**Hand-over note: battery vacuum lifter for a rental firm**

The customer rents machines to paving crews and stonemasons. They want a battery vacuum lifter that hangs on any site hoist, because mains and compressed air are seldom near. Each renter is new to it, and units travel loose in vans.

- **Loads:** dry, clean, smooth stone slabs about 50 mm thick, from 450 mm square. 250 kg carried flat, 125 kg carried upright. Nobody needs to turn a slab in the air.
- **Safety:** EN 13155. The grip must hold twice the load, with a warning by light and sound before it falls below that. If the power fails, the load stays up for at least five minutes. One slip of one hand must not drop it.
- **Hoist:** hooks to DIN 15401, sizes 0.25 to 1. Sheds are low: from the hook's seat to a flat slab, 350 mm at most.
- **Handling:** 25 kg at most, with a grip for carrying and guiding. It must fit their transport case, 550 x 400 x 400 mm inside.
- **Duty:** 100 lifts on one charge, in stone dust.
- **Service:** the depot changes the seal and the battery, and cleans out dust, with ordinary hand tools.

We expect 150 units a year. The customer will pay about 3,000 euro, so our direct cost should stay under 1,300 euro.

It will be built by our small sheet-metal and machining shop. The lathe takes nothing over 300 mm across, and there is one welder, already busy. Tooling for the whole product is capped at 10,000 euro.

# The design

### How hard must it hold?

250 kg flat weighs 2.45 kN, so twice the load is 4.9 kN. Upright is harder, because the slab hangs by friction. A 50 mm slab has its centre 74 mm in front of the eye's plane and 261 mm below the hook's seat. With the lifter's own weight pulling back, it hangs about 13 degrees over. Taking a friction of 0.5 for dry rubber on clean stone, the pad needs 2 x 1226 N x (cos 13 / 0.5 + sin 13) = 5.33 kN.

A small 12 V diaphragm pump reaches -85 kPa. I set the warning at -65 kPa, the restart at -68 and the stop at -73. At -65 kPa, 5.33 kN needs an acting diameter of 323 mm.

### One pad or four

Four small pads on a cross need the same area, so each acts over about 164 mm. With their lips they cover at least the same square as one large pad. They also bring four seals, four lines and a crossbar, and one leaking lip weakens all four. One round pad wins.

Its aluminium disc is 310 mm across and its lip 362 mm, which leaves 44 mm each side on a 450 mm slab. I estimate that it acts over 328 mm: 0.0845 m² x 65 kPa = 5.49 kN.

The disc is 16 mm thick at the hub and 9 mm outside it. It weighs about 2.2 kg, against 6.4 kg in steel. It is too large for the lathe, so it is laser-cut round and milled on both sides. The NBR seal is compression-moulded. Its channel pulls over the rim and a steel band squeezes it there. A 2 mm fluted rubber facing gives the friction and leads air to the port.

### Flat and upright without a hinge

A swinging bail with a lock would serve both positions, but it adds a pivot that wears and a lock that a renter can forget. As nobody turns a slab in the air, two fixed 8 mm eyes of S355 do the job. Both have 52 mm slots for the hook.

The top eye lies on the pad axis and comes up through the cover. Its hook seat is 310 mm from the slab; an eye on a frame over the housing would add the frame's depth to that. Under 2650 N the two 24 mm strips beside its slot see 2650 / (2 x 24 x 8) = 7 MPa. The crown over the hook, taken as a free beam, sees 2650 N x 76 mm / 4 / 768 mm³ = 66 MPa. The side eye is bolted on with four M8, so a bent one can be replaced.

### Getting the moment out of the post

With 125 kg upright, the slab's centre is 78 mm from the base plate's pad side: 1226 N x 78 mm = 96 N m. The 48 mm post takes that at 9 MPa. Where its 29.8 mm spigot enters the flange, it sees 1226 N x 49 mm / 2598 mm³ = 23 MPa. The plate round its foot is the critical place. A 10 mm base plate would add about 1.5 kg. A 5 mm plate with a 5 mm doubler, which widens from the post towards the side eye, adds 0.2 kg. I estimate 70 to 110 MPa at the post's toe, so twice the load stays under the 355 MPa yield. The proof load must confirm it.

The post is 29 mm long. With the 6 mm flange and the 8 mm side eye, that leaves 27 mm for the hose elbow, which is 20 mm high.

### A body that stores vacuum

If the pump dies, something must make up for leaks. A welded tank needs airtight seams from a busy welder, and it takes room inside. Instead, three lengths of one extruded 80 x 40 profile form the front and rear of the body and are the reservoir: 3 x 50 x 30 x 222 mm = 1.0 L. They also take the knocks.

One small die serves about 100 m a year. I expect it and the seal mould to take most of the tooling money. Milled caps close the ends on flat gaskets. The M5 screws from the base end in dry slots in the profile, so none pierces the vacuum.

From -68 kPa, one litre can take in 1.0 x 36 / 101 = 0.36 L of free air before an upright 125 kg load has no reserve left, at about -32 kPa. Over five minutes that allows a leak of 0.07 L/min.

### Letting go takes two buttons

A spring-return valve would draw 0.35 A all the time in one of its two positions. I use a latching valve: one pulse joins pad and reservoir, and it stays so without current. A check valve guards the reservoir against a stopped pump.

Release takes two buttons, 168 mm apart. They lie in series in the release winding's plus, while the board switches its minus. A 9 V cell keeps the alarm alive if the main battery fails.

### Power for a day

The pump draws 4.2 A. A 12 V 7 Ah battery gives 7 / 4.2 = 1.7 h at best, or 60 s of pumping for each of 100 lifts; at this current a lead-acid block yields less than its rated 7 Ah. A lithium pack would be lighter, but the mass limit leaves room for 2.5 kg of lead-acid, which is cheaper and sold everywhere. The cost aim settles it.

### Air, dust and wires

Pad air runs through a hose with a steel spiral, a screwed coupling and a riser to a 40 µm filter under the cover. One hand could pull a quick coupling off under load; this one opens only with a spanner. A forked stay holds the riser's upper elbow while it is tightened, and against knocks. A torn hose drops the load, so a 3 mm steel guard, screwed to the tanks' cap, hoods it beside the body. Behind the pad it runs in the 27 mm gap between side eye and suction plate. Coupling and guard lie within the square that encloses the pad, so they add nothing to the case size.

A milled manifold joins valve, gauge and both vacuum switches, which saves a row of tees. The inner lines are 8 mm polyurethane with bends of R35, except for the gauge's 4 mm tube. The pump stands on four rubber mounts, and a free bend in its tube lets it shake.

No two plugs on the board are alike. The panel's harness and the gauge tube have service loops, so the cover comes off over the top eye still connected.

### What the shop makes

At 150 a year, plates are laser-cut, and cover, end wall, pump foot, coupling stay and hose guard are also bent. Gaskets and facing come off steel-rule dies. Pump, valve, switches and fittings are bought. Welding is limited to one frame: base, post, doubler, top eye and flange.

The 25 x 2 mm handle tube sits in milled acetal brackets 120 mm apart. With 200 N at its middle it sees 6 N m / 770 mm³ = 8 MPa.

### Building and opening it

Weld and coat the frame. Add pillars and side eye, then the valve block and the closed tanks. Bolt on the pad through access holes in the base, then fit pump, end wall and tubes. Battery, clamp with board, and cover follow, and the hose and its guard come last.

For service, four screws free the cover and two the battery clamp. The filter bowl unscrews by hand. The seal comes off with the pad in place.

### Check against the brief

- **250 kg flat:** met by calculation, 2.2 times at the warning point where 2 is asked, and still 2.0 over the 310 mm rim alone.
- **125 kg upright:** to be tested. The calculation gives 2.06 times, which is thin. If the pad acted only over its 310 mm rim, this would be 1.84, so a pull test decides. Below 2, all three switch points must go up, the warning to as much as -71 kPa.
- **Smallest slab:** met, 362 mm lip on 450 mm.
- **Warning:** provided at -65 kPa. Switch points to be set and tested. The lamp is drawn, the buzzer isn't in the model yet.
- **EN 13155:** missed for building sites, the rest to be assessed. Nothing catches the slab if the pad lets go. Before release the frame needs anchors for load-rated slings under the slab, flat or upright, which cost time on each lift. Still to be worked out are the anchors' places, so that the slings clear lip and hook in both positions and reach round slabs of about 2 m², and the shock of a slab that drops into them.
- **Five-minute hold:** to be tested on every unit.
- **No release by one slip:** met. Release takes both buttons, and only a spanner opens the pad's hose line.
- **Hooks:** met, 52 mm slots for a size 1 hook of 38 x 48 mm; the 8 mm eye enters the 28 mm mouth of a 0.25.
- **Headroom:** met, 310 mm of 350 mm.
- **Mass:** about 20 kg estimated without slings, to be weighed with them.
- **Grip:** met, one handle with 120 mm between its brackets.
- **Case:** met for the bare lifter, 466 x 362 x 340 mm with the lip free, in 550 x 400 x 400 mm. To be checked with the slings and their anchors.
- **100 lifts:** to be tested. Porous stone will cost more pumping. Vents, access holes and the 2 mm gap round the top eye let dust into the housing; they need filter mats, plugs and a brush strip.
- **Depot service:** met for battery and filter. Closing the seal's tension band with the depot's tools is to be tested. Replacing the suction plate itself means removing hose guard, hose coupling, battery, pump, pump foot and one elbow of the pad line.
- **New renters, loose in vans:** not shown. Markings for load and buttons aren't in the model yet, and lip and gauge need caps.
- **Cost and tooling:** not costed. Quotes must first show under 1,300 euro a unit and 10,000 euro for tooling. The lead-acid battery, single profile, cut plates and bought air parts serve them.

There are three more weak spots. Wet or dusty stone is outside the upright rating, so the slings must also hold a slab that slides. The guard leaves the pad hose open from below and at the edge of the gap behind the pad, and a torn one still drops the load; the guard must be extended to close both. Above about 1000 m, or 500 m with the warning at -71 kPa, the pump may not reach its stop point and would run on; this stays open until the buyer says how high the sites lie. Higher ones need a pump with a deeper vacuum.

The model doesn't have the slings and their anchors yet.

design.py (build123d, millimetres) builds the pieces and their assembly, and ends with product, the parts list, where each made piece names the folder of its shop programs. Its other words: bodies: what moves as one, the first standing still; joins: how the copies of a body hold; joints: a tree, each at 0 in the pose drawn; holds_by: the pair that keeps a setting, or hand, or load; loops: pins that close a linkage; cables: drawn only; order: each copy with the way it comes from, and how far; show: about six seconds of the product at work; stands: false if it is held, hung or bolted down; mounted: what a wall, door or bench holds; comes_out: pulls right out; slack: loose by nature, but captive; slings: cloth or cord fast to two bodies; bends: pressed aside as the other moves; carries: the load of its use; yearly: how many are made in a year; spec: the ratings, loads, sizes and flows of such a product; drives: what moves each axis; tools: tool points with their payload. Part 1 of 3:

FILE: design.py
import math

from build123d import *


# Places are measured from the pad axis and the housing face of the base plate; the load lies toward +x.
PAD_Z = 268
PX, MX, PY, MY, PZ, MZ = (1, 0, 0), (-1, 0, 0), (0, 1, 0), (0, -1, 0), (0, 0, 1), (0, 0, -1)
SIDES = (-1, 1)

# Holes and threads
CLEAR = {3: 3.4, 4: 4.5, 5: 5.5, 8: 9}
PITCH = {3: 0.5, 4: 0.7, 5: 0.8, 8: 1.25}
WASHER = {4: (4.3, 9, 0.8), 5: (5.3, 10, 1), 8: (8.4, 16, 1.6)}  # ISO 7089: bore, outside, thickness
G18, G18_PITCH, G18_CORE = 9.73, 0.907, 8.8  # ISO 228 G1/8
G14, G14_PITCH, G14_CORE = 13.16, 1.337, 11.8  # ISO 228 G1/4
SINK_D, CLINCH_HOLE, STANDOFF_HOLE = 9.2, 5.4, 4.2

# Body and vacuum tanks
BODY_L, BODY_H = 240, 160
TANK_H, TANK_W, TANK_L, TANK_Z = 80, 40, 222, 91
TANK_WALL, TANK_ROOM, TANK_END, TANK_SLOT = 5, 50, 8, (4, 18)  # the dry slots take the tips of the screws
TANK_FACE = TANK_Z - TANK_W / 2
TANK_SCREW_Y, CAP_PITCH, CAP_THREAD = 100, (70, 30), 14
CAP_T, CAP_SEAT, CAP_RECESS = 8, 2.8, 11
GASKET_T, GASKET_GAP = 1, 0.8  # squeezed by a fifth
LINK_X, LINK_Y, FEED_X, FEED_Y, CHECK_X, CHECK_Y = -58, 101, -38, 104, -30, -94  # tank ports
UPPER_X = -1.5 * TANK_H

# Frame
BASE_L, BASE_W, BASE_T, BASE_NOTCH = 236, 218, 5, (176, 30)
EYE_T, EYE_W, EYE_SLOT = 8, 100, 52  # the slots take a DIN 15401 hook up to size 1
TOP_EYE_L, TOP_SLOT_L = 276, 90
TAB_Y, TAB_W, TAB_L, TAB_PLAY = 42, 8, 4, 0.6  # tabs locate the top eye for welding
WELD_LEG = 4  # MAG fillets
DOUBLER_T, DOUBLER_R, DOUBLER_W, DOUBLER_TOP = 5, 29, 80, 64
DOUBLER_FLAT = 27  # leaves room for its weld beside the manifold
SIDE_EYE_L, SIDE_SLOT_L, SIDE_EYE_W = 285, 78, 232
SIDE_EYE_FOOT, SIDE_EYE_SHOULDER, SIDE_EYE_NECK, SIDE_EYE_NOTCH = -14, 68, 117, (136, 31)
EYE_BOLTS = [(s * 102, z) for s in SIDES for z in (0, 28)]
POST_D, POST_L = 48, 29
SPIGOT_D, SPIGOT_PLAY, SPIGOT_L = 30, 0.2, BASE_T + DOUBLER_T - WELD_LEG
FLANGE_L, FLANGE_W, FLANGE_T = 150, 68, 6
PAD_BOLTS = [(s * 55, t * 21) for s in SIDES for t in SIDES]
ACCESS_D = 20  # a socket reaches the pad bolts through the base

# Suction pad
FLANGE_X = BASE_T + POST_L
PLATE_X = FLANGE_X + FLANGE_T
HUB_D, HUB_T, HUB_R = 176, 7, 5
PLATE_D, PLATE_T = 310, 16  # its rim carries the seal's cone against the vacuum
PILOT_L, BEAD_ROOM_D, BEAD_ROOM_L = 8, SPIGOT_D + 2 * WELD_LEG + 2, WELD_LEG + 0.5  # the hub clears the flange's weld
PAD_THREAD = 10.5  # the bolt holes are blind
RIM_D, RIM_STEP, RIM_CHAMFER = 284, 2, 1  # the seal grips the rim
SEAL_BACK_D, SEAL_LIP_D, SEAL_TRAVEL = 310, 362, 6  # the lip stands this far proud of the insert until the vacuum draws the load in
SEAL_BORE, SEAL_WALL, SEAL_FLAP, SEAL_TIP = 290, 2.5, 1.5, 1
BAND_W, BAND_T, BAND_SQUEEZE = 4, 0.5, 0.4
INSERT_D, INSERT_T, FLUTE_W, FLUTES, FLUTE_FROM = 270, 2, 8, 8, (30, 85)
PAD_PORT_Z, SCREEN_D = 68, 20
LOAD_X = PLATE_X + PLATE_T + INSERT_T
SLAB, SLAB_T = 460, 50

# Handle
HANDLE_D, HANDLE_WALL, HANDLE_Y = 25, 2, 75
HANDLE_AT, BRACKET_R, BRACKET_W, BRACKET_FOOT, BRACKET_KNEE, BRACKET_FILLET = (-50, -37), 16, 30, 26, 14, 4.5
BRACKET_BORE, BRACKET_SOCKET, BRACKET_SEAT, BRACKET_RECESS = 24.9, 13, 11, 11
HANDLE_L = 2 * (HANDLE_Y - BRACKET_W / 2 + BRACKET_SOCKET)
PLUG_L, PLUG_BORE, PLUG_FLOOR = 13, 19, 3

# Cover and end wall
SHEET, BEND_R = 1.5, 1.5
BEND_OUT = SHEET + BEND_R
COVER_W, COVER_SIDE, COVER_FRONT, COVER_REAR, COVER_SLOT_PLAY = 140, 159.5, 82, 14, (1, 2)
COVER_SCREW_Y, COVER_SCREW_Z = 110, 60
PANEL_Z, GAUGE_D, BUTTON_D, LAMP_D, PANEL_PLAY = -37, 50, 16, 8, 0.3  # control panel
BUTTON_Z, RELEASE_Y, SUCTION_Y, LAMP_Y, LAMP_PITCH = -52, 84, 50, -50, 24
METER_AT, METER = (-55, 37), (45, 26)
CLIP_AT, CLIP_H, CLIP_BORE = (-84, 10), 5, 6  # holds the harness on the cover
VENT_AT, VENT, VENT_PITCH, VENTS = (-30, 12), (3, 30), 8, 5  # for the buzzer and the pump's air; in the end wall, which is upright by either eye
WALL_H, WALL_FLANGE, WALL_FOOT_W, WALL_RELIEF = BODY_H - SHEET, 20, 16, 2  # end wall
WALL_SCREWS, WALL_ACCESS_D = [(111, 47), (111, -34)], 8
SWITCH_AT, SWITCH_HOLE, FUSE_AT, FUSE_D, JACK_AT, JACK_D = (-92, 18), (19.2, 12.9), (-140, 14), 12, (-140, 36), 8
PILLAR_AF, PILLAR_THREAD = 10, 12

# Battery and board
BATTERY, BATTERY_Y, BATTERY_Z, TERMINAL_Y, TERMINAL_PITCH = (151, 65, 94), 6, 37.5, 65, 45  # 12 V 7 Ah block with 4.8 mm tabs
FOAM, FOAM_GAP = (64, 42, 6), 4  # squeezed by a third
BATTERY_X = -DOUBLER_T - FOAM_GAP
BATTERY_PILLAR_Y, BATTERY_PILLAR_L = 81.5, DOUBLER_T + BATTERY[2] + 2 * FOAM_GAP
CLAMP_T, CLAMP_W, CLAMP_DECK, CLAMP_ARM, CLAMP_TONGUE = 3, 60, (-44, 54), 18, (-70, 30)  # from the battery's middle, like the board and the cell
BOARD, BOARD_Y, BOARD_HOLES, STANDOFF_L = (94, 60, 1.6), 5, (86, 50), 10
CELL_Y, CELL_SCREWS = -60, 18
CONTACT_GRIP = 0.02  # plugs and receptacles are this much tight, each side
BOARD_X = -BATTERY_PILLAR_L - STANDOFF_L
VH, XH = (3.96, 3.9, 8.5, 9.4, 16.5), (2.5, 4.9, 5.75, 7, 9.8)  # JST series: pitch, width beyond the pins, depth, height, height with the plug
SOCKETS = {"J1": ("Power", VH, 2, (36, -10)), "J2": ("Pump", VH, 3, (38, 6)), "J3": ("Valve", XH, 4, (26, 23)), "J4": ("Panel", XH, 8, (-8, -23)),
           "J5": ("Signal", XH, 3, (11, 23)), "J6": ("Cell", XH, 2, (-29, -23))}  # kind, series, poles, place; no two are alike

# Pump
PUMP_AT, PUMP_E, PUMP_HEAD, PUMP_BOLTS = (-60, -72, -36), 4, 54, 44  # 5 mm of room all round, to rock on its mounts
PUMP_CASE, PUMP_SOLE, PUMP_DECK, PUMP_TOP, MOTOR_D, MOTOR_L = (50, 40), -39, 36, 56, 46, 58
PUMP_PORT_H, PUMP_INLET_Y, DIAPHRAGM_D, DIAPHRAGM_RIM = 50, -9, 50, 3
PUMP_SCREWS, PUMP_THREAD = [(s * 14, h) for s in SIDES for h in (-35, -24)], 13
MOUNT_D, MOUNT_H, MOUNTS = 15, 10, [(-81, -58), (-81, -14), (-22, -58), (-36, -21)]  # the last stands between the doubler and an access hole
FOOT_T, FOOT_R, FOOT_W, FOOT_END, FOOT_H = 5, 5, 56, -15, 33

# Manifold, valve and lines
MANIFOLD_Y, MANIFOLD_Z, MANIFOLD_W, MANIFOLD_H = (-8, 90), -50, 34, 32
MANIFOLD_SCREWS, MANIFOLD_THREAD = [(0, -52), (50, -52)], 9
GALLERY_D, TANK_GALLERY, PAD_GALLERY = 6, (-21, -57), (-10, -45)  # x, z
CROSS_HOLE_D = 4.8  # from the valve's face down to a gallery: it passes a cross-hole deburring tool, and stays inside the O-ring
VALVE_Y, VALVE_SCREWS, VALVE_THREAD, VALVE_H, VALVE_STROKE, VALVE_PORT_D = 27, (25, 26), 8, 14, 2, 4
PUMP_SWITCH_Y, ALARM_SWITCH_Y, PAD_LINE_Y, PORT_THREAD = 57, 81, 72, 7
TUBE_D, TUBE_BORE, TUBE_R, FITTING_AXIS, FITTING_STOP, FITTING_MOUTH = 8, 5.5, 35, 14, 6, 18  # this tube kinks at R17
FEED_LEAN, PAD_LINE_LEAN = 30, 45  # degrees by which the manifold's swivel elbows are turned
MANIFOLD_SIDE = MANIFOLD_Z + MANIFOLD_W / 2

# Pad hose
COUPLING_Y, COUPLING_Z, ELBOW_L, COUPLING_NECK, TAIL_L = 145, 115, 22, 10, 26
HOSE_D, HOSE_BORE, HOSE_PITCH, HOSE_RISE = 14, 9, 7, 5
PAD_ELBOW_H, PAD_ELBOW_NECK = 11, 12
STAY_Z, STAY_PITCH, STAY_T, STAY_W, STAY_FOOT, STAY_SHELF, STAY_REACH, STAY_FORK = 87, 60, 3, 76, 6, 13, 34, 18.6
STAY_SCREW_X = [UPPER_X + s * STAY_PITCH / 2 for s in SIDES]  # over the upper tank's dry slots
GUARD_SCREW_X = [x + TANK_H for x in STAY_SCREW_X]  # over the lower tank's dry slots
GUARD_ENDS, GUARD_FOOT, GUARD_TOP, GUARD_REACH, GUARD_SKIRT = (-40, 76), 38, 42, 39, 8  # from the middle between its screws; the skirt ends above them, so a key reaches them
CAP_FACE = TANK_L / 2 + GASKET_GAP + CAP_T

# Filter and riser
FILTER_X, FILTER_Y, FILTER_Z = UPPER_X + ELBOW_L + 8, 79, MANIFOLD_SIDE + FITTING_AXIS  # under the cover, its bowl toward the top with finger room round it
FILTER_L, FILTER_NECK, FILTER_THREAD, FILTER_ELBOW_H, BULKHEAD_D, PIPE_THREAD = 40, 12, 28, 18, 20, 10
RISER_L = COUPLING_Z - FILTER_Z - 2 * (ELBOW_L - PIPE_THREAD)

# The hoist's hook; the eye rests in its saddle
HOOK_X, SADDLE_R = BASE_T + EYE_T / 2, 20
HOOK_Z = SIDE_EYE_L - (EYE_W - EYE_SLOT) / 2 + 19.55
HOOK_SHANK, BLOCK_H, LATCH_AT, HOIST_LIFT = 70, 70, (-16, 53), 120
CHAIN_D, CHAIN_PITCH, CHAIN_LINKS = 5, 15, 2  # EN 818-7 hoist chain
CHAIN_END = HOOK_Z + HOOK_SHANK + BLOCK_H + CHAIN_LINKS * CHAIN_PITCH - 2
CHAIN_Z = CHAIN_END + HOIST_LIFT + 5
HOOK_NECK = [(0, 68, 0, 19, 19), (0.5, 57, 4, 20, 19), (3, 46, 14, 23, 19), (11, 34, 22, 27, 20), (24, 21, 22, 30, 20)]  # x, z, slope, depth, width
HOOK_BOW = [(10, 29, 20), (-15, 29, 20), (-40, 28, 20), (-65, 25, 19), (-90, 23, 18), (-115, 21, 17), (-140, 20, 16)]  # angle, depth, width
HOOK_TIP = [(-28.5, -6, -166, 16, 14), (-31, 5, -160, 13, 12), (-33.5, 13, -158, 10, 10), (-35, 17, -158, 7, 7), (-35.6, 18.5, -158, 3, 3)]


# ---------------------------------------------------------------- features that many pieces share
def rod(d, z0, z1, mode=Mode.ADD):
    with Locations((0, 0, (z0 + z1) / 2)):
        Cylinder(d / 2, abs(z1 - z0), mode=mode)


def bore(d, z0, z1):
    rod(d, z0, z1, Mode.SUBTRACT)


def drilled(d, depth, thread=0, thread_depth=0):
    """A blind hole down from z = 0, with the drill's point; a thread is plain, at its major diameter."""
    bore(d, -depth, 0)
    point = 0.3 * d
    with Locations((0, 0, -depth - point / 2)):
        Cone(0, d / 2, point, mode=Mode.SUBTRACT)
    if thread:
        bore(thread, -thread_depth, 0)


def block(x0, x1, y0, y1, z0, z1, mode=Mode.ADD):
    with Locations(((x0 + x1) / 2, (y0 + y1) / 2, (z0 + z1) / 2)):
        Box(abs(x1 - x0), abs(y1 - y0), abs(z1 - z0), mode=mode)


def hexagon(af, z0, z1, mode=Mode.ADD):
    with BuildPart() as prism:
        with BuildSketch(Plane.XY.offset(z0)):
            RegularPolygon(af / 2, 6, major_radius=False)
        extrude(amount=z1 - z0)
    add(prism.part, mode=mode)


def half_section(*points):
    """The section (r, z) of a round piece."""
    with BuildSketch(Plane.XZ) as section:
        with BuildLine():
            Polyline(*points, close=True)
        make_face()
    return section.sketch


def bent_section(plane, points, t, r):
    """The section of sheet t thick along the middle line through points, bent at the inner radius r."""
    with BuildSketch(plane) as section:
        with BuildLine():
            FilletPolyline(*points, radius=r + t / 2)
        trace(line_width=t)
    return section.sketch


def facing(origin, up, side=None):
    return Location(Plane(origin=origin, z_dir=up, x_dir=side or (PY if up[0] else PX)))


def at(x, y, z, up=PZ, side=None):
    """A place on the lifter: the piece's z points along up, its x along side."""
    return facing((x, y, z + PAD_Z), up, side)


def spot(x, y, z):
    return [x, y, z + PAD_Z]


def grid(a, b):
    return [(s * a / 2, t * b / 2) for s in SIDES for t in SIDES]


PILLARS = [(-COVER_SCREW_Y, s * COVER_SCREW_Z) for s in SIDES]
BATTERY_PILLARS = [(BATTERY_Y + s * BATTERY_PILLAR_Y, BATTERY_Z) for s in SIDES]
TANK_SCREWS = grid(2 * TANK_SCREW_Y, 2 * TANK_Z)
COVER_SCREWS = grid(2 * COVER_SCREW_Y, 2 * COVER_SCREW_Z)
LAMPS = [(LAMP_Y, PANEL_Z + s * LAMP_PITCH / 2) for s in SIDES]
BUTTONS = [(y, BUTTON_Z) for y in (-RELEASE_Y, RELEASE_Y, SUCTION_Y)]


# ---------------------------------------------------------------- frame
def make_base_plate():
    with BuildPart() as plate:
        with BuildSketch() as outline:
            Rectangle(BASE_L, BASE_W)
            with Locations(*[(0, s * BASE_W / 2) for s in SIDES]):
                Rectangle(BASE_NOTCH[0], 2 * BASE_NOTCH[1], mode=Mode.SUBTRACT)
            fillet(outline.vertices(), 3)
            with Locations(*[(s * TAB_Y, 0) for s in SIDES]):
                Rectangle(TAB_W + TAB_PLAY, EYE_T + TAB_PLAY, mode=Mode.SUBTRACT)
        extrude(amount=BASE_T)
        for d, places in ((SPIGOT_D, [(0, 0)]), (ACCESS_D, PAD_BOLTS), (CLEAR[8], EYE_BOLTS), (CLEAR[5], TANK_SCREWS),
                          (CLEAR[4], MANIFOLD_SCREWS), (4, MOUNTS + WALL_SCREWS)):
            with Locations(*places):
                Hole(d / 2)
        with Locations(*[(y, z, BASE_T) for y, z in PILLARS + BATTERY_PILLARS]):
            CounterSinkHole(CLEAR[4] / 2, SINK_D / 2, counter_sink_angle=90)
    return plate.part


def make_doubler():
    """It carries the post's moment across the base plate to the side eye. With 125 kg upright the post's toe sees 70 to 110 MPa, so twice that load stays far under yield."""
    with BuildPart() as plate:
        with BuildSketch() as outline:
            Polygon((-DOUBLER_R, 0), (DOUBLER_R, 0), (DOUBLER_W / 2, DOUBLER_TOP), (-DOUBLER_W / 2, DOUBLER_TOP), align=None)
            fillet(outline.vertices().group_by(Axis.Y)[-1], 6)
            Circle(DOUBLER_R)
            with Locations((0, -DOUBLER_FLAT)):
                Rectangle(DOUBLER_W, DOUBLER_R, align=(Align.CENTER, Align.MAX), mode=Mode.SUBTRACT)
        extrude(amount=DOUBLER_T)
        Hole(SPIGOT_D / 2)
    return plate.part


def make_top_eye():
    centre = TOP_EYE_L - EYE_W / 2
    with BuildPart() as eye:
        with BuildSketch():
            Rectangle(centre, EYE_W, align=(Align.MIN, Align.CENTER))
            with Locations((centre, 0)):
                Circle(EYE_W / 2)
            with Locations(*[(-TAB_L / 2, s * TAB_Y) for s in SIDES]):
                Rectangle(TAB_L, TAB_W)
            Rectangle(2 * DOUBLER_T, 2 * (DOUBLER_R + WELD_LEG + 2), mode=Mode.SUBTRACT)  # it straddles the doubler
            with Locations((centre - (TOP_SLOT_L - EYE_SLOT) / 2, 0)):
                SlotOverall(TOP_SLOT_L, EYE_SLOT, mode=Mode.SUBTRACT)
        extrude(amount=EYE_T)
    return eye.part


def make_side_eye():
    centre = SIDE_EYE_L - EYE_W / 2
    half = [(SIDE_EYE_NOTCH[0] / 2, SIDE_EYE_NOTCH[1]), (SIDE_EYE_NOTCH[0] / 2, SIDE_EYE_FOOT), (SIDE_EYE_W / 2, SIDE_EYE_FOOT),
            (SIDE_EYE_W / 2, SIDE_EYE_SHOULDER), (EYE_W / 2, SIDE_EYE_NECK), (EYE_W / 2, centre)]
    with BuildPart() as eye:
        with BuildSketch() as outline:
            Polygon(*half, *[(-y, z) for y, z in reversed(half)], align=None)
            fillet(outline.vertices().filter_by_position(Axis.Y, SIDE_EYE_FOOT, 0), 3)
            fillet(outline.vertices().filter_by_position(Axis.Y, SIDE_EYE_NOTCH[1], SIDE_EYE_NECK), 8)
            with Locations((0, centre)):
                Circle(EYE_W / 2)
            with Locations((0, centre - (SIDE_SLOT_L - EYE_SLOT) / 2)):
                SlotOverall(SIDE_SLOT_L, EYE_SLOT, rotation=90, mode=Mode.SUBTRACT)
        extrude(amount=EYE_T)
        with Locations(*EYE_BOLTS):
            Hole(CLEAR[8] / 2)
    return eye.part


def make_pad_post():
    """One spigot passes the base plate and is welded in the doubler's hole. The other passes the flange, is welded on its open outer face, and centres the suction plate."""
    with BuildPart() as post:
        rod(POST_D, 0, POST_L)
        rod(SPIGOT_D - SPIGOT_PLAY, -SPIGOT_L, POST_L + FLANGE_T + PILOT_L)
        ends = post.edges().filter_by(GeomType.CIRCLE).sort_by(Axis.Z)
        chamfer([ends[0], ends[-1]], 1)
    return post.part


def make_pad_flange():
    with BuildPart() as flange:
        with BuildSketch():
            RectangleRounded(FLANGE_L, FLANGE_W, 3)
        extrude(amount=FLANGE_T)
        Hole(SPIGOT_D / 2)
        with Locations(*PAD_BOLTS):
            Hole(CLEAR[8] / 2)
    return flange.part


# ---------------------------------------------------------------- suction pad
RIM_EDGE = [(RIM_D / 2, HUB_T), (RIM_D / 2, HUB_T + RIM_STEP), (PLATE_D / 2 - RIM_CHAMFER, HUB_T + RIM_STEP), (PLATE_D / 2, HUB_T + RIM_STEP + RIM_CHAMFER), (PLATE_D / 2, PLATE_T)]


def make_suction_plate():
    recess = PILOT_L + 1
    with BuildPart() as plate:
        revolve(half_section((0, recess), (SPIGOT_D / 2, recess), (SPIGOT_D / 2, BEAD_ROOM_L + 0.5), (SPIGOT_D / 2 + 0.5, BEAD_ROOM_L),
                             (BEAD_ROOM_D / 2, BEAD_ROOM_L), (BEAD_ROOM_D / 2, 0.5), (BEAD_ROOM_D / 2 + 0.5, 0), (HUB_D / 2, 0), (HUB_D / 2, HUB_T),
                             *RIM_EDGE, (0, PLATE_T)))
        fillet(plate.edges().group_by(Axis.Z)[0].sort_by(SortBy.LENGTH)[-1], HUB_R)
        with Locations(*[facing((y, z, 0), MZ) for y, z in PAD_BOLTS]):
            drilled(6.8, PAD_THREAD + 2, 8, PAD_THREAD)
        with Locations((0, PAD_PORT_Z)):
            Hole(G14 / 2)
    return plate.part


SEAL_GROOVE = [(SEAL_BORE / 2, PLATE_T), *reversed(RIM_EDGE)]
SEAL_FACE, SEAL_FRONT, SEAL_COLLAR = PLATE_T + INSERT_T + SEAL_TRAVEL, PLATE_T + SEAL_FLAP, PLATE_D / 2 + SEAL_WALL
SEAL_ROOT = (SEAL_COLLAR + 2, SEAL_FRONT - BAND_W - 1)  # room for the band and its lock


def make_lip_seal():
    """A channel that grips the plate's rim, and the lip. It is drawn as moulded; in use the load spreads its edge flat"""
    lip = SEAL_LIP_D / 2
    with BuildPart() as seal:
        revolve(half_section(SEAL_ROOT, (SEAL_COLLAR, SEAL_ROOT[1]), (SEAL_COLLAR, SEAL_FRONT), (SEAL_BORE / 2, SEAL_FRONT), *SEAL_GROOVE,
                             (SEAL_BACK_D / 2, HUB_T), (lip, SEAL_FACE - SEAL_TIP), (lip, SEAL_FACE), (lip - SEAL_TIP, SEAL_FACE)))
    return seal.part


def make_tension_band():
    """It lies under the lip and squeezes the seal's collar on the rim."""
    inside = SEAL_COLLAR - BAND_SQUEEZE
    with BuildPart() as band:
        rod(2 * (inside + BAND_T), 0, BAND_W)
        block(0, inside + 2, -8, 8, 0, BAND_W)  # the lock
        Hole(inside)
    return band.part


def make_fluted_insert():
    with BuildPart() as insert:
        with BuildSketch():
            Circle(INSERT_D / 2)
            for start, turn in zip(FLUTE_FROM, (0, 180 / FLUTES)):
                with PolarLocations(start + INSERT_D / 4, FLUTES, turn):
                    SlotOverall(INSERT_D / 2, FLUTE_W, mode=Mode.SUBTRACT)
            with Locations((0, PAD_PORT_Z)):
                Circle(SCREEN_D / 2 + 1, mode=Mode.SUBTRACT)
        extrude(amount=INSERT_T)
    return insert.part


def make_inlet_screen():
    with BuildPart() as screen:
        rod(SCREEN_D, 0, 0.5)
        with GridLocations(3, 3, 3, 3):  # the mesh
            Box(2.5, 2.5, 2, mode=Mode.SUBTRACT)
    return screen.part


def make_slab():
    with BuildPart() as slab:
        block(0, SLAB_T, -SLAB / 2, SLAB / 2, 0, SLAB)
        chamfer(slab.edges(), 1)
    return slab.part


# ---------------------------------------------------------------- vacuum tanks
def tank_section():
    """The extrusion: vacuum room, two dry slots and four screw ports."""
    with BuildSketch() as section:
        RectangleRounded(TANK_H, TANK_W, 1)
        RectangleRounded(TANK_ROOM, TANK_W - 2 * TANK_WALL, 2, mode=Mode.SUBTRACT)
        with GridLocations(TANK_H - 2 * TANK_END - TANK_SLOT[0], 0, 2, 1):
            RectangleRounded(*TANK_SLOT, 1, mode=Mode.SUBTRACT)
        with GridLocations(*CAP_PITCH, 2, 2):
            Circle((5 - PITCH[5]) / 2, mode=Mode.SUBTRACT)
    return section.sketch


# For each tank: its G1/8 ports (x, y), the way they face, and its M5 holes (side, y)
BASE_HOLES, HANDLE_HOLES = [(1, s * TANK_SCREW_Y) for s in SIDES], [(-1, s * HANDLE_Y) for s in SIDES]
FRONT_TANK = ([(LINK_X + TANK_H / 2, LINK_Y)], 1, BASE_HOLES + HANDLE_HOLES)
LOWER_TANK = ([(x + TANK_H / 2, y) for x, y in ((LINK_X, LINK_Y), (FEED_X, FEED_Y), (CHECK_X, CHECK_Y))], -1, BASE_HOLES)
UPPER_TANK = ([(0, LINK_Y)], -1, [])


def tank(ports, way, screws):
    with BuildPart() as profile:
        extrude(Plane.XZ * tank_section(), amount=TANK_L / 2, both=True)
        with Locations(*[facing((x, s * TANK_L / 2, z), (0, s, 0)) for s in SIDES for x, z in grid(*CAP_PITCH)]):
            bore(5, -CAP_THREAD, 0)
        with Locations(*[facing((x, y, way * TANK_W / 2), (0, 0, way)) for x, y in ports]):
            bore(G18, -TANK_WALL - 1, 0)
        for side, y in screws:
            with Locations(facing((side * TANK_H / 2, y, 0), (side, 0, 0))):
                bore(5, -TANK_END - 1, 0)
    return profile.part


def make_front_tank():
    return tank(*FRONT_TANK)


def make_lower_tank():
    return tank(*LOWER_TANK)


def make_upper_tank():
    return tank(*UPPER_TANK)


def cap_holes(tanks):
    return [(x + (k - (tanks - 1) / 2) * TANK_H, z) for k in range(tanks) for x, z in grid(*CAP_PITCH)]


def cap(tanks):
    """An end plate over one or two tanks; the recesses for the screw heads open to its edges."""
    length = tanks * TANK_H
    with BuildPart() as plate:
        with BuildSketch():
            RectangleRounded(length, TANK_W, 1)
        extrude(amount=CAP_T)
        with BuildSketch(Plane.XY.offset(CAP_SEAT)):
            for x, z in cap_holes(tanks):
                outward = math.copysign(CAP_RECESS / 2, x) if abs(x) > length / 2 - CAP_RECESS else 0
                with Locations((x + outward, z + math.copysign(CAP_RECESS, z))):
                    RectangleRounded(CAP_RECESS + 2 * abs(outward) + 0.002, 3 * CAP_RECESS, CAP_RECESS / 2)
        extrude(amount=CAP_T, mode=Mode.SUBTRACT)
        with Locations(*cap_holes(tanks)):
            Hole(CLEAR[5] / 2)
    return plate.part


def make_front_cap():
    return cap(1)


def make_rear_cap():
    return cap(2)


STAY_HOLES = [(x + TANK_H, TANK_Z - STAY_Z) for x in STAY_SCREW_X + GUARD_SCREW_X]


def make_stay_cap():
    """The rear cap at the hose's end, tapped M4 for the stay and the hose guard."""
    with BuildPart() as plate:
        add(cap(2))
        with Locations(*STAY_HOLES):
            Hole(4 / 2)
    return plate.part


def make_coupling_stay():
    """A fork round the elbow under the coupling; it takes the torque of tightening, and knocks."""
    mid = STAY_T / 2
    with BuildPart() as stay:
        extrude(bent_section(Plane.YZ, [(STAY_FOOT, mid), (mid - STAY_SHELF, mid), (mid - STAY_SHELF, STAY_REACH)], STAY_T, STAY_T), amount=STAY_W / 2, both=True)
        fillet([*stay.edges().filter_by(Axis.Y).group_by(Axis.Z)[-1], *stay.edges().filter_by(Axis.Z).group_by(Axis.Y)[-1]], STAY_T)
        with BuildSketch(Plane.XZ):
            with Locations((0, COUPLING_Y - CAP_FACE + STAY_FORK / 2)):
                SlotCenterToCenter(STAY_FORK, STAY_FORK, rotation=90)
        extrude(amount=STAY_SHELF, mode=Mode.SUBTRACT)
        with GridLocations(STAY_PITCH, 0, 2, 1):
            Hole(CLEAR[4] / 2)
    return stay.part


def make_hose_guard():
    """A hood over the hose beside the body; its foot ends where the hose turns in behind the pad."""
    mid, (start, end) = STAY_T / 2, GUARD_ENDS
    middle_line = [(STAY_FOOT, mid), (mid - GUARD_TOP, mid), (mid - GUARD_TOP, GUARD_REACH - mid), (-GUARD_SKIRT, GUARD_REACH - mid)]
    with BuildPart() as guard:
        extrude(bent_section(Plane.YZ.offset((start + end) / 2), middle_line, STAY_T, STAY_T), amount=(end - start) / 2, both=True)
        corners = guard.edges().filter_by(Axis.Z).group_by(Axis.Y)
        fillet([*corners[-2], *corners[-1]], STAY_T)
        block(GUARD_FOOT, end + 1, -GUARD_TOP - 1, STAY_FOOT + 1, -1, 2 * STAY_T + 1, Mode.SUBTRACT)
        with GridLocations(STAY_PITCH, 0, 2, 1):
            Hole(CLEAR[4] / 2)
    return guard.part


def make_cap_gasket():
    with BuildPart() as gasket:
        with BuildSketch():
            RectangleRounded(TANK_H, TANK_W, 1)
            RectangleRounded(TANK_ROOM, TANK_W - 2 * TANK_WALL, 2, mode=Mode.SUBTRACT)
        extrude(amount=GASKET_T)
        with GridLocations(*CAP_PITCH, 2, 2):
            Hole(CLEAR[5] / 2)
    return gasket.part


# ---------------------------------------------------------------- handle
def bracket_outline():
    """The foot stands on x = 0; the arm leans at 45 degrees to the ring round the tube."""
    (x, y), lean = HANDLE_AT, BRACKET_R * math.sqrt(0.5)
    top, knee = BRACKET_FOOT / 2, (-BRACKET_KNEE, -BRACKET_FOOT / 2)
    run = knee[1] - y
    with BuildSketch() as outline:
        Polygon((0, -top), (0, top), (x - 2 * lean + top - y, top), (x - lean, y + lean), (knee[0] - run, y), knee, align=None)
        with Locations(HANDLE_AT):
            Circle(BRACKET_R)
        fillet([v for v in outline.vertices() if x < v.X < 0 and v.Y > y], BRACKET_FILLET)
    return outline.sketch


def make_handle_bracket():
    with BuildPart() as bracket:
        extrude(bracket_outline(), amount=BRACKET_W / 2, both=True)
        with Locations(HANDLE_AT):
            bore(HANDLE_D - 2 * HANDLE_WALL, -BRACKET_W / 2, BRACKET_W / 2)
            for s in SIDES:
                bore(BRACKET_BORE, s * (BRACKET_W / 2 - BRACKET_SOCKET), s * BRACKET_W / 2)
        with Locations(facing((0, 0, 0), MX)):
            bore(CLEAR[5], 0, BRACKET_SEAT)
            bore(BRACKET_RECESS, BRACKET_SEAT, -HANDLE_AT[0])
    return bracket.part


def make_handle_tube():
    """Its ends are knurled where they are pressed into the brackets."""
    with BuildPart() as tube:
        rod(HANDLE_D, -HANDLE_L / 2, HANDLE_L / 2)
        chamfer(tube.edges().filter_by(GeomType.CIRCLE), 0.5)
        Hole(HANDLE_D / 2 - HANDLE_WALL)
    return tube.part


def make_handle_plug():
    """Knurled, and pressed into the bracket."""
    with BuildPart() as plug:
        rod(HANDLE_D, -PLUG_L, 0)
        chamfer(plug.edges().filter_by(GeomType.CIRCLE), 0.5)
        bore(PLUG_BORE, -PLUG_L, -PLUG_FLOOR)
    return plug.part


# ---------------------------------------------------------------- cover, end wall and inner brackets
def cover_holes():
    """The openings in the cover's top: eye slot, control panel and screws"""
    with BuildSketch() as holes:
        RectangleRounded(EYE_W + 2 * COVER_SLOT_PLAY[0], EYE_T + 2 * COVER_SLOT_PLAY[1], 1)
        for d, places in ((GAUGE_D, [(0, PANEL_Z)]), (BUTTON_D, BUTTONS), (LAMP_D, LAMPS)):
            with Locations(*places):
                Circle((d + PANEL_PLAY) / 2)
        with Locations(METER_AT):
            Rectangle(METER[0] + PANEL_PLAY, METER[1] + PANEL_PLAY)
        with Locations(*COVER_SCREWS):
            Circle(CLEAR[4] / 2)
    return holes.sketch


def make_cover():
    mid, y, z = SHEET / 2, BODY_L / 2, COVER_W / 2
    with BuildPart() as cover:
        extrude(bent_section(Plane.YZ, [(mid - z, COVER_FRONT), (mid - z, mid), (z - mid, mid), (z - mid, COVER_REAR)], SHEET, BEND_R), amount=y - BEND_OUT, both=True)
        extrude(bent_section(Plane.XZ, [(mid - y, COVER_SIDE), (mid - y, mid), (y, mid)], SHEET, BEND_R), amount=z - BEND_OUT, both=True)
        block(-y, SHEET - y, -z, z, BEND_OUT + SHEET, COVER_SIDE)
        extrude(cover_holes(), amount=SHEET, mode=Mode.SUBTRACT)
    return cover.part


def wall_holes():
    """The openings in the end wall's face"""
    with BuildSketch() as holes:
        for d, place in ((BULKHEAD_D, (FILTER_X, FILTER_Z)), (FUSE_D, FUSE_AT), (JACK_D, JACK_AT)):
            with Locations(place):
                Circle((d + PANEL_PLAY) / 2)
        with Locations(SWITCH_AT):
            Rectangle(*SWITCH_HOLE)
        with Locations(VENT_AT), GridLocations(0, VENT_PITCH, 1, VENTS):
            SlotOverall(VENT[1], VENT[0])
    return holes.sketch


def make_end_wall():
    """Two feet stand on the base plate; the lip at the other end carries the cover."""
    mid, z, lip = SHEET / 2, COVER_W / 2, COVER_W / 2 - BEND_OUT
    with BuildPart() as wall:
        block(BEND_OUT + SHEET - WALL_H, COVER_SIDE - BODY_H, -z, z, 0, SHEET)
        extrude(bent_section(Plane.XZ, [(mid - WALL_H, WALL_FLANGE), (mid - WALL_H, mid), (-WALL_H / 2, mid)], SHEET, BEND_R), amount=lip, both=True)
        for _, foot in WALL_SCREWS:
            block(-BEND_OUT - SHEET, 0, foot - WALL_FOOT_W / 2 - WALL_RELIEF, foot + WALL_FOOT_W / 2 + WALL_RELIEF, 0, SHEET, Mode.SUBTRACT)
            extrude(bent_section(Plane.XZ.offset(-foot), [(-WALL_H / 2, mid), (-mid, mid), (-mid, WALL_FLANGE)], SHEET, BEND_R), amount=WALL_FOOT_W / 2, both=True)
        extrude(wall_holes(), amount=SHEET, mode=Mode.SUBTRACT)
        with Locations(*[facing((0, foot, BODY_L / 2 - y), MX) for y, foot in WALL_SCREWS]):
            bore(CLEAR[4], 0, SHEET)
            bore(WALL_ACCESS_D, WALL_H - SHEET, WALL_H)
        with Locations(*[facing((-WALL_H, s * COVER_SCREW_Z, BODY_L / 2 - COVER_SCREW_Y), PX) for s in SIDES]):
            bore(CLINCH_HOLE, 0, SHEET)
    return wall.part


def pillar(length):
    with BuildPart() as bar:
        hexagon(PILLAR_AF, 0, length)
        with Locations(facing((0, 0, 0), MZ), (0, 0, length)):
            drilled(4 - PITCH[4], PILLAR_THREAD + 3, 4, PILLAR_THREAD)
    return bar.part


def make_cover_pillar():
    return pillar(WALL_H)


def make_battery_pillar():
    return pillar(BATTERY_PILLAR_L)


STANDOFFS = [(BOARD_Y + x, y) for x, y in grid(*BOARD_HOLES)]
CELL_HOLES = [(CELL_Y, s * CELL_SCREWS / 2) for s in SIDES]


def make_battery_clamp():
    """Holds the battery down, and carries the board and the alarm cell. At both ends it passes between the tabs, so it cannot short a battery that is turned round."""
    with BuildPart() as clamp:
        with BuildSketch() as outline:
            with Locations((sum(CLAMP_DECK) / 2, 0)):
                Rectangle(CLAMP_DECK[1] - CLAMP_DECK[0], CLAMP_W)
            Rectangle(-CLAMP_TONGUE[0], CLAMP_TONGUE[1], align=(Align.MAX, Align.CENTER))
            Rectangle(2 * BATTERY_PILLAR_Y + 13, CLAMP_ARM)
            fillet(outline.vertices(), 2)
        extrude(amount=CLAMP_T)
        for d, places in ((CLEAR[4], [(s * BATTERY_PILLAR_Y, 0) for s in SIDES]), (STANDOFF_HOLE, STANDOFFS), (3, CELL_HOLES)):
            with Locations(*places):
                Hole(d / 2)
    return clamp.part


def make_battery_pad():
    with BuildPart() as pad:
        with BuildSketch():
            RectangleRounded(*FOAM[:2], 4)
        extrude(amount=FOAM[2])
    return pad.part


FOOT_FACE = PUMP_AT[1] - PUMP_CASE[1] / 2
FOOT_HOLES = [(y, PUMP_AT[2] - z) for y, z in MOUNTS]
FOOT_SCREWS = [(FOOT_FACE, across, h - PUMP_AT[0] - MOUNT_H) for across, h in PUMP_SCREWS]


def make_pump_foot():
    mid = FOOT_T / 2
    with BuildPart() as foot:
        extrude(bent_section(Plane.XZ, [(FOOT_FACE - mid, FOOT_H), (FOOT_FACE - mid, mid), (FOOT_END, mid)], FOOT_T, FOOT_R), amount=FOOT_W / 2, both=True)
        with Locations(*FOOT_HOLES):
            Hole(CLEAR[4] / 2)
        with Locations(*[facing(place, MX) for place in FOOT_SCREWS]):
            bore(CLEAR[4], 0, FOOT_T)
    return foot.part


def make_control_board():
    with BuildPart() as board:
        with BuildSketch():
            Rectangle(*BOARD[:2])
        extrude(amount=BOARD[2])
        with GridLocations(*BOARD_HOLES, 2, 2):
            Hole(3.2 / 2)
        for *_, poles, place in (SOCKETS["J1"], SOCKETS["J2"]):  # the pins of the power sockets
            with Locations(place), GridLocations(VH[0], 0, poles, 1):
                Hole(1.7 / 2)
    return board.part


# ---------------------------------------------------------------- manifold
VALVE_HOLES = [(VALVE_Y + y, MANIFOLD_Z + z) for y, z in grid(*VALVE_SCREWS)]
GALLERIES = ((TANK_GALLERY, PUMP_SWITCH_Y), (PAD_GALLERY, ALARM_SWITCH_Y))
PORT_DEPTH = PORT_THREAD + 2
PAD_PORT, GAUGE_PORT = (PAD_GALLERY[0], PAD_LINE_Y, MANIFOLD_SIDE), (TANK_GALLERY[0], VALVE_Y, MANIFOLD_SIDE)  # the gauge taps the pad's way to the valve


def make_manifold():
    """Two galleries, tank and pad, each lead to the valve and to a vacuum switch. The piece's x, y, z lie along the lifter's y, z, x."""
    with BuildPart() as manifold:
        block(*MANIFOLD_Y, MANIFOLD_SIDE - MANIFOLD_W, MANIFOLD_SIDE, -MANIFOLD_H, 0)
        with Locations(*MANIFOLD_SCREWS):
            drilled(4 - PITCH[4], MANIFOLD_THREAD + 2, 4, MANIFOLD_THREAD)
        with Locations(*[facing((y, z, -MANIFOLD_H), MZ) for y, z in VALVE_HOLES]):
            drilled(3 - PITCH[3], VALVE_THREAD + 2, 3, VALVE_THREAD)
        for (x, z), switch_y in GALLERIES:
            with Locations(facing((MANIFOLD_Y[1], z, x), PX)):
                drilled(GALLERY_D, MANIFOLD_Y[1] - VALVE_Y + 3)
                drilled(G18_CORE, PORT_DEPTH, G18, PORT_THREAD)
            with Locations(facing((VALVE_Y, z, -MANIFOLD_H), MZ)):
                drilled(CROSS_HOLE_D, MANIFOLD_H + x)
            with Locations(facing((switch_y, z, -MANIFOLD_H), MZ)):
                drilled(CROSS_HOLE_D, MANIFOLD_H + x)
                drilled(G18_CORE, PORT_DEPTH, G18, PORT_THREAD)
        with Locations(*[facing((y, z, x), PY) for x, y, z in (PAD_PORT, GAUGE_PORT)]):
            drilled(G18_CORE, PORT_DEPTH, G18, PORT_THREAD)
    return manifold.part


# ---------------------------------------------------------------- bought: pump (shaft along y, rod along z)
MOTOR_Y = (PUMP_CASE[1] / 2, PUMP_CASE[1] / 2 + MOTOR_L)
ROD_TOP = PUMP_DECK - PUMP_E
ALONG_Y = facing((0, 0, 0), PY)


def make_pump_case():
    w, l = PUMP_CASE[0] / 2, PUMP_CASE[1] / 2
    with BuildPart() as case:
        block(-w, w, -l, l, PUMP_SOLE, PUMP_DECK - 6)
        fillet(case.edges().filter_by(Axis.Y).group_by(Axis.Z)[0], 6)
        with BuildSketch(Plane.XY.offset(PUMP_DECK - 6)):
            RectangleRounded(PUMP_HEAD, PUMP_HEAD, 6)
        extrude(amount=6)
        block(4 - w, w - 4, -l, l - 4, -20, PUMP_DECK - 10, Mode.SUBTRACT)
        bore(34, PUMP_DECK - 10, PUMP_DECK)
        bore(DIAPHRAGM_D - 2 * DIAPHRAGM_RIM, PUMP_DECK - 5, PUMP_DECK)
        with Locations(ALONG_Y):
            bore(12, 0, l)
        with GridLocations(PUMP_BOLTS, PUMP_BOLTS, 2, 2):
            bore(4, PUMP_DECK - 6, PUMP_DECK)
        with Locations(*[facing((x, -l, z), MY) for x, z in PUMP_SCREWS]):
            bore(4, -PUMP_THREAD, 0)
    return case.part


def make_pump_lid():
    w, l = PUMP_CASE[0] / 2 - 4, PUMP_CASE[1] / 2
    with BuildPart() as lid:
        block(-w, w, -l, 2 - l, -20, PUMP_DECK - 10)
        with Locations(facing((0, -l, 8), MY)), GridLocations(6, 0, 5, 1):
            Box(2, 20, 6, mode=Mode.SUBTRACT)
    return lid.part


def make_pump_motor():
    """The can with its magnets and bearing seats."""
    front, back = MOTOR_Y
    with BuildPart() as motor:
        with Locations(ALONG_Y):
            rod(MOTOR_D, front, back)
        fillet(motor.edges().filter_by(GeomType.CIRCLE).sort_by(Axis.Y)[-1], 3)
        with Locations(ALONG_Y):
            bore(19, front, back - 2)
            bore(35, front + 6, back - 8)
    return motor.part


def make_pump_rotor():
    """Shaft, armature and commutator, with the counterweight and the eccentric pin."""
    front, back = MOTOR_Y
    with BuildPart() as rotor:
        with Locations(ALONG_Y):
            rod(6, 5, back - 2.5)
            rod(34, front + 9, back - 19)
            rod(14, back - 19, back - 10)
            rod(16, 4, 14)
        block(-10, 10, 5, 13, 0, 14)
        with Locations(facing((0, 0, -PUMP_E), PY)):
            rod(6, -3, 4)
    return rotor.part


def make_bearing_ring(outside, inside):
    """A ring of a 626 ball bearing."""
    with BuildPart() as ring:
        rod(outside, 0, 6)
        Hole(inside / 2)
    return ring.part


def make_pump_rod():
    with BuildPart() as link:
        block(-4, 4, -3, 3, 0, ROD_TOP - 3)
        rod(8, ROD_TOP - 12, ROD_TOP - 3)
        rod(26, ROD_TOP - 3, ROD_TOP)
        with Locations(facing((0, 0, -PUMP_E), PY)):
            rod(25, -3, 3)
            bore(19, -3, 3)
        bore(4, ROD_TOP - 9, ROD_TOP)
    return link.part


def make_pump_diaphragm():
    with BuildPart() as diaphragm:
        middle = [(2, ROD_TOP), (14, ROD_TOP), (DIAPHRAGM_D / 2 - DIAPHRAGM_RIM - 1, PUMP_DECK), (DIAPHRAGM_D / 2, PUMP_DECK)]
        revolve(half_section(*middle, *[(r, z + 2) for r, z in reversed(middle)]))
    return diaphragm.part


def make_pump_retainer():
    """The plate and screw that hold the diaphragm on the rod."""
    with BuildPart() as retainer:
        rod(26, ROD_TOP + 2, ROD_TOP + 4)
        rod(4, ROD_TOP - 8, ROD_TOP + 2)
        hexagon(2.5, ROD_TOP + 2.5, ROD_TOP + 4, Mode.SUBTRACT)
    return retainer.part


def make_pump_head():
    """The flap valves lie in its two ports. The chamber follows the diaphragm at the top of its stroke, so that little air stays behind."""
    rim, roof = DIAPHRAGM_D / 2, ROD_TOP + 2 * PUMP_E + 4.5
    with BuildPart() as head:
        with BuildSketch(Plane.XY.offset(PUMP_DECK)):
            RectangleRounded(PUMP_HEAD, PUMP_HEAD, 6)
        extrude(amount=PUMP_TOP - PUMP_DECK)
        with GridLocations(PUMP_HEAD, PUMP_HEAD, 2, 2):
            bore(23, PUMP_DECK + 10, PUMP_TOP)
        revolve(half_section((0, PUMP_DECK), (rim, PUMP_DECK), (rim, PUMP_DECK + 2), (rim - DIAPHRAGM_RIM, PUMP_DECK + 2), (14, roof - 1.5), (14, roof), (0, roof)), mode=Mode.SUBTRACT)
        for x, y, way in ((PUMP_HEAD / 2, PUMP_INLET_Y, PX), (0, PUMP_HEAD / 2, PY)):
            with Locations(facing((x, y, PUMP_PORT_H), way)):
                bore(G18, -8, 0)
                bore(5, -24, 0)
            with Locations((x - 21 * way[0], y - 21 * way[1])):
                bore(4, PUMP_DECK, PUMP_PORT_H)
        with GridLocations(PUMP_BOLTS, PUMP_BOLTS, 2, 2):
            Hole(CLEAR[4] / 2)
    return head.part


def make_silencer():
    with BuildPart() as silencer:
        rod(G18, -6, 0)
        hexagon(13, 0, 4)
        rod(12, 4, 26)
        bore(6, -6, 23)
        with Locations(*[facing((0, 0, z), PX) for z in (9, 14, 19)]):  # its pores
            bore(3, -7, 7)
    return silencer.part


def make_rubber_mount():
    with BuildPart() as mount:
        rod(MOUNT_D, 0, MOUNT_H)
        rod(4, -BASE_T, 0)
        bore(4, MOUNT_H - 6, MOUNT_H)
    return mount.part


# ---------------------------------------------------------------- bought: valve, switches and push-in fittings
VALVE_OFFSET = PAD_GALLERY[1] - TANK_GALLERY[1]
VALVE_SEAT, VALVE_VENT_SEAT, VALVE_TOP = 5, 34, 54


def make_valve_body():
    """The tank's port lies under the armature, the pad's beside it, and the vent above it."""
    centre = TANK_GALLERY[1] - MANIFOLD_Z
    with BuildPart() as body:
        block(-16, 16, centre - MANIFOLD_W / 2, centre + MANIFOLD_W / 2, 0, VALVE_H)
        rod(13, VALVE_H, VALVE_TOP)
        hexagon(16, VALVE_H + 32, VALVE_H + 36)
        bore(10.1, VALVE_SEAT, VALVE_VENT_SEAT)
        bore(14, VALVE_SEAT, VALVE_SEAT + 5)
        bore(3, VALVE_VENT_SEAT, VALVE_TOP)
        block(-2.5, 2.5, 0, -VALVE_OFFSET - 2, VALVE_SEAT, VALVE_SEAT + 5, Mode.SUBTRACT)
        with Locations((0, 0), (0, -VALVE_OFFSET)):
            bore(VALVE_PORT_D, 0, VALVE_SEAT)
            bore(8.6, 0, 1.15)
        with Locations((0, centre)), GridLocations(*VALVE_SCREWS, 2, 2):
            Hole(CLEAR[3] / 2)
    return body.part


def make_valve_armature():
    with BuildPart() as armature:
        rod(10, VALVE_SEAT + VALVE_STROKE, VALVE_VENT_SEAT)
        with GridLocations(10, 0, 2, 1):  # flutes for the vented air
            bore(4, VALVE_SEAT, VALVE_VENT_SEAT)
    return armature.part


def make_valve_coil():
    with BuildPart() as coil:
        rod(21, VALVE_H, VALVE_H + 32)
        block(-6, 6, 0, -18, VALVE_H + 14, VALVE_H + 30)
        Hole(13 / 2)
    return coil.part


def make_o_ring(inside, cord):
    with BuildPart() as ring:
        Torus((inside + cord) / 2, cord / 2)
    return ring.part


SWITCH_TOP = 58


def make_vacuum_switch():
    """Sensing body, adjusting screw and microswitch."""
    with BuildPart() as switch:
        rod(G18, -6, 0)
        hexagon(14, 0, 6)
        rod(21, 6, 34)
        hexagon(6, 34, 40)
        block(5, 6.5, -12, 12, 34, 52)
        block(-5, 5, -12, 12, 40, SWITCH_TOP - 4)
        with GridLocations(0, 14, 1, 2):
            rod(5, SWITCH_TOP - 4, SWITCH_TOP)
        bore(4, -6, 10)
    return switch.part


def push_in_leg(tube):
    rod(13, 0, FITTING_MOUTH - 2)
    rod(tube + 3.5, FITTING_MOUTH - 2, FITTING_MOUTH)


def push_in(ways, tube=TUBE_D, axis=FITTING_AXIS):
    """A G1/8 push-in fitting whose legs point these ways from its middle."""
    legs = [facing((0, 0, axis), way) for way in ways]
    with BuildPart() as fitting:
        rod(G18, -5, 0)
        hexagon(13, 0, 5)
        if PX in ways:
            rod(12, 5, axis + 6.6)
        with Locations(*legs):
            push_in_leg(tube)
        bore(TUBE_BORE, -5, axis + 2)
        with Locations(*legs):
            bore(tube - 2, 0, FITTING_STOP)
            bore(tube, FITTING_STOP, FITTING_MOUTH)
    return fitting.part


def make_tube_elbow():
    return push_in([PX])


def make_tube_tee():
    return push_in([PX, PZ])


def make_gauge_elbow():
    return push_in([PX], tube=4)


def make_tube_union():
    return push_in([PZ], axis=0)


CHECK_AXIS = 5


def make_check_valve():
    """A sprung poppet inside lets air out of the tank only."""
    return push_in([PZ], axis=CHECK_AXIS)


def make_gallery_plug():
    """DIN 906 G1/8"""
    with BuildPart() as plug:
        rod(G18, -6, 0)
        hexagon(5, -4, 0, Mode.SUBTRACT)
    return plug.part


def tube(*points):
    """Polyurethane tube, bent at each of its points."""
    with BuildPart() as line:
        with BuildLine() as path:
            if len(points) > 2:
                FilletPolyline(*points, radius=TUBE_R)
            else:
                Line(*points)
        with BuildSketch(Plane(origin=points[0], z_dir=Vector(points[1]) - Vector(points[0]))):
            Circle(TUBE_D / 2)
            Circle(TUBE_BORE / 2, mode=Mode.SUBTRACT)
        sweep(path=path.wire())
    return line.part


REAR_RUN = TANK_FACE - FITTING_AXIS

PUMP_INLET = Vector(PUMP_AT) + Vector(-PUMP_PORT_H, PUMP_INLET_Y, PUMP_HEAD / 2)
PUMP_ELBOW, FEED_ELBOW, PAD_LINE_ELBOW = PUMP_INLET + Vector(0, 0, FITTING_AXIS), Vector(TANK_GALLERY[0], FEED_Y, TANK_GALLERY[1]), Vector(PAD_PORT) + Vector(0, 0, FITTING_AXIS)
FILTER_ELBOW = Vector(FILTER_X, FILTER_Y - FILTER_L / 2 - FILTER_ELBOW_H, FILTER_Z)
PUMP_BEND = Vector(CHECK_X, CHECK_Y, PUMP_ELBOW.Z)
PUMP_WAY, FEED_WAY, PAD_LINE_WAY = (PUMP_BEND - PUMP_ELBOW).normalized(), Vector(PZ).rotate(Axis.Y, -FEED_LEAN), Vector(MX).rotate(Axis.Z, PAD_LINE_LEAN)


def make_pump_tube():
    """It passes the battery's end; its free bend lets the pump shake."""
    return tube(PUMP_ELBOW + PUMP_WAY * FITTING_STOP, PUMP_BEND, (CHECK_X, CHECK_Y, TANK_FACE - CHECK_AXIS - FITTING_STOP))


def make_rear_link_tube():
    return tube((LINK_X - FITTING_STOP, LINK_Y, REAR_RUN), (UPPER_X + FITTING_STOP, LINK_Y, REAR_RUN))


def make_front_link_tube():
    return tube((LINK_X, LINK_Y, FITTING_STOP - TANK_FACE), (LINK_X, LINK_Y, REAR_RUN - FITTING_STOP))


def make_feed_tube():
    """It crosses the housing to the lower tank, so that its length takes up the play of both screwed parts."""
    bend = FEED_ELBOW + FEED_WAY * ((FEED_X - FEED_ELBOW.X) / FEED_WAY.X)
    return tube(FEED_ELBOW + FEED_WAY * FITTING_STOP, bend, (FEED_X, FEED_Y, TANK_FACE - FITTING_STOP))


def make_pad_tube():
    bend = PAD_LINE_ELBOW + PAD_LINE_WAY * ((FILTER_ELBOW.Y - PAD_LINE_Y) / PAD_LINE_WAY.Y)
    return tube(PAD_LINE_ELBOW + PAD_LINE_WAY * FITTING_STOP, bend, FILTER_ELBOW + Vector(FITTING_STOP, 0, 0))


# ---------------------------------------------------------------- bought: filter, coupling and pad hose
def brass_elbow_leg():
    rod(15, 0, 8)
    rod(18, 8, ELBOW_L)


BULKHEAD_REACH, BULKHEAD_END = COUPLING_Y - BODY_L / 2, FILTER_Y + FILTER_L / 2 - COUPLING_Y


def make_bulkhead_elbow():
    """An M20 stem passes the end wall and carries the filter in its G1/4 thread; the other leg is a male G1/4."""
    with BuildPart() as elbow:
        Box(16, 16, 16)
        fillet(elbow.edges().filter_by(Axis.X), 4)
        rod(15, 5 - BULKHEAD_REACH, 0)
        hexagon(24, -BULKHEAD_REACH, 5 - BULKHEAD_REACH)
        rod(BULKHEAD_D, BULKHEAD_END, -BULKHEAD_REACH)
        with Locations(facing((0, 0, 0), PX)):
            rod(G14, 8, 8 + PIPE_THREAD)
            bore(8, -4.5, 8 + PIPE_THREAD)
        bore(7, BULKHEAD_END, 0)
        bore(G14, BULKHEAD_END, BULKHEAD_END + PIPE_THREAD)
    return elbow.part


def make_riser_elbow():
    legs = [facing((0, 0, 0), way) for way in (PX, MZ)]
    with BuildPart() as elbow:
        Box(16, 16, 16)
        fillet(elbow.edges(), 4)
        with Locations(*legs):
            brass_elbow_leg()
        with Locations(*legs):
            bore(8, -4.5, ELBOW_L)
            bore(G14, ELBOW_L - PIPE_THREAD - 1, ELBOW_L)
    return elbow.part


def make_riser_pipe():
    with BuildPart() as pipe:
        rod(G14, 0, RISER_L)
        Hole(8 / 2)
    return pipe.part


def make_filter_elbow():
    """A female G1/4 swivel nut, and a push-in leg along x."""
    leg = facing((0, 0, FILTER_ELBOW_H), PX)
    with BuildPart() as elbow:
        hexagon(17, 0, PIPE_THREAD + 1)
        rod(12, PIPE_THREAD + 1, FILTER_ELBOW_H + 6.6)
        with Locations(leg):
            push_in_leg(TUBE_D)
            bore(TUBE_D - 2, 0, FITTING_STOP)
            bore(TUBE_D, FITTING_STOP, FITTING_MOUTH)
        bore(TUBE_BORE, 0, FILTER_ELBOW_H + 2)
        bore(G14, 0, PIPE_THREAD)
    return elbow.part


def make_filter_body():
    """The line runs along x and the bowl hangs along z: air enters outside the element and leaves from its inside."""
    with BuildPart() as body:
        block(-FILTER_L / 2, FILTER_L / 2, -16, 16, -10, FILTER_NECK)
        chamfer(body.edges().filter_by(Axis.Z), 6)
        rod(FILTER_THREAD, FILTER_NECK, FILTER_NECK + 8)
        with Locations(facing((0, 0, 0), PX)):
            rod(G14, -FILTER_L / 2 - 9, FILTER_L / 2 + 9)
            bore(7, -FILTER_L / 2 - 9, 0)
            bore(7, 7, FILTER_L / 2 + 9)
        bore(24, FILTER_NECK, FILTER_NECK + 8)
        bore(7, -3, FILTER_NECK)
        with Locations((9.5, 0)):
            bore(4.6, -3, FILTER_NECK)
    return body.part


def make_filter_element():
    with BuildPart() as element:
        rod(13, FILTER_NECK, FILTER_NECK + 28)
        bore(8, FILTER_NECK, FILTER_NECK + 26)
        with Locations(*[facing((0, 0, FILTER_NECK + z), PY) for z in (8, 14, 20)]):  # its mesh
            bore(4, -7, 7)
    return element.part


def make_filter_gasket():
    with BuildPart() as gasket:
        rod(32, FILTER_NECK, FILTER_NECK + 1)
        Hole(FILTER_THREAD / 2)
    return gasket.part


def make_filter_bowl():
    with BuildPart() as bowl:
        rod(30, FILTER_NECK + 10, FILTER_NECK + 36)
        fillet(bowl.edges().sort_by(Axis.Z)[-1], 6)
        hexagon(32, FILTER_NECK + GASKET_GAP, FILTER_NECK + 14)
        bore(FILTER_THREAD, FILTER_NECK, FILTER_NECK + 9)
        bore(23, FILTER_NECK, FILTER_NECK + 31)
    return bowl.part


def make_coupling_seal():
    with BuildPart() as seal:
        rod(18, 0, 1.5)
        Hole(G14 / 2)
    return seal.part


def hose_tail(start):
    rod(HOSE_BORE, start, start + TAIL_L)


def make_hose_coupling():
    """G1/4 to a 9 mm hose tail. Only a spanner opens it, and the tail swivels, so the hose isn't twisted."""
    with BuildPart() as coupling:
        hexagon(19, 0, 7)
        rod(14, 7, COUPLING_NECK)
        rod(G14, -10, 0)
        hose_tail(COUPLING_NECK)
        bore(7, -10, COUPLING_NECK + TAIL_L)
    return coupling.part


def make_pad_elbow():
    """G1/4 to a 9 mm hose tail, which points along x."""
    with BuildPart() as elbow:
        rod(19, 0, PAD_ELBOW_H + 9)
        fillet(elbow.edges().sort_by(Axis.Z)[-1], 7)
        rod(G14, -10, 0)
        with Locations(facing((0, 0, PAD_ELBOW_H), PX)):
            rod(15, 0, PAD_ELBOW_NECK)
            hose_tail(PAD_ELBOW_NECK)
            bore(7, 0, PAD_ELBOW_NECK + TAIL_L)
        bore(8, -10, PAD_ELBOW_H + 3)
    return elbow.part


COUPLING_X = UPPER_X + ELBOW_L + 1.2
HOSE_START = Vector(COUPLING_X + COUPLING_NECK, COUPLING_Y, COUPLING_Z)
HOSE_WAY = Vector(0, math.cos(math.radians(HOSE_RISE)), math.sin(math.radians(HOSE_RISE)))
HOSE_END = Vector(PLATE_X - PAD_ELBOW_H, 0, PAD_PORT_Z) + HOSE_WAY * PAD_ELBOW_NECK


def hose_bow():
    """The free length between the two tails."""
    first, last = HOSE_START + Vector(TAIL_L, 0, 0), HOSE_END + HOSE_WAY * TAIL_L
    return Edge.make_bezier(first, first + Vector(74, 0, 0), last + HOSE_WAY * 88, last)
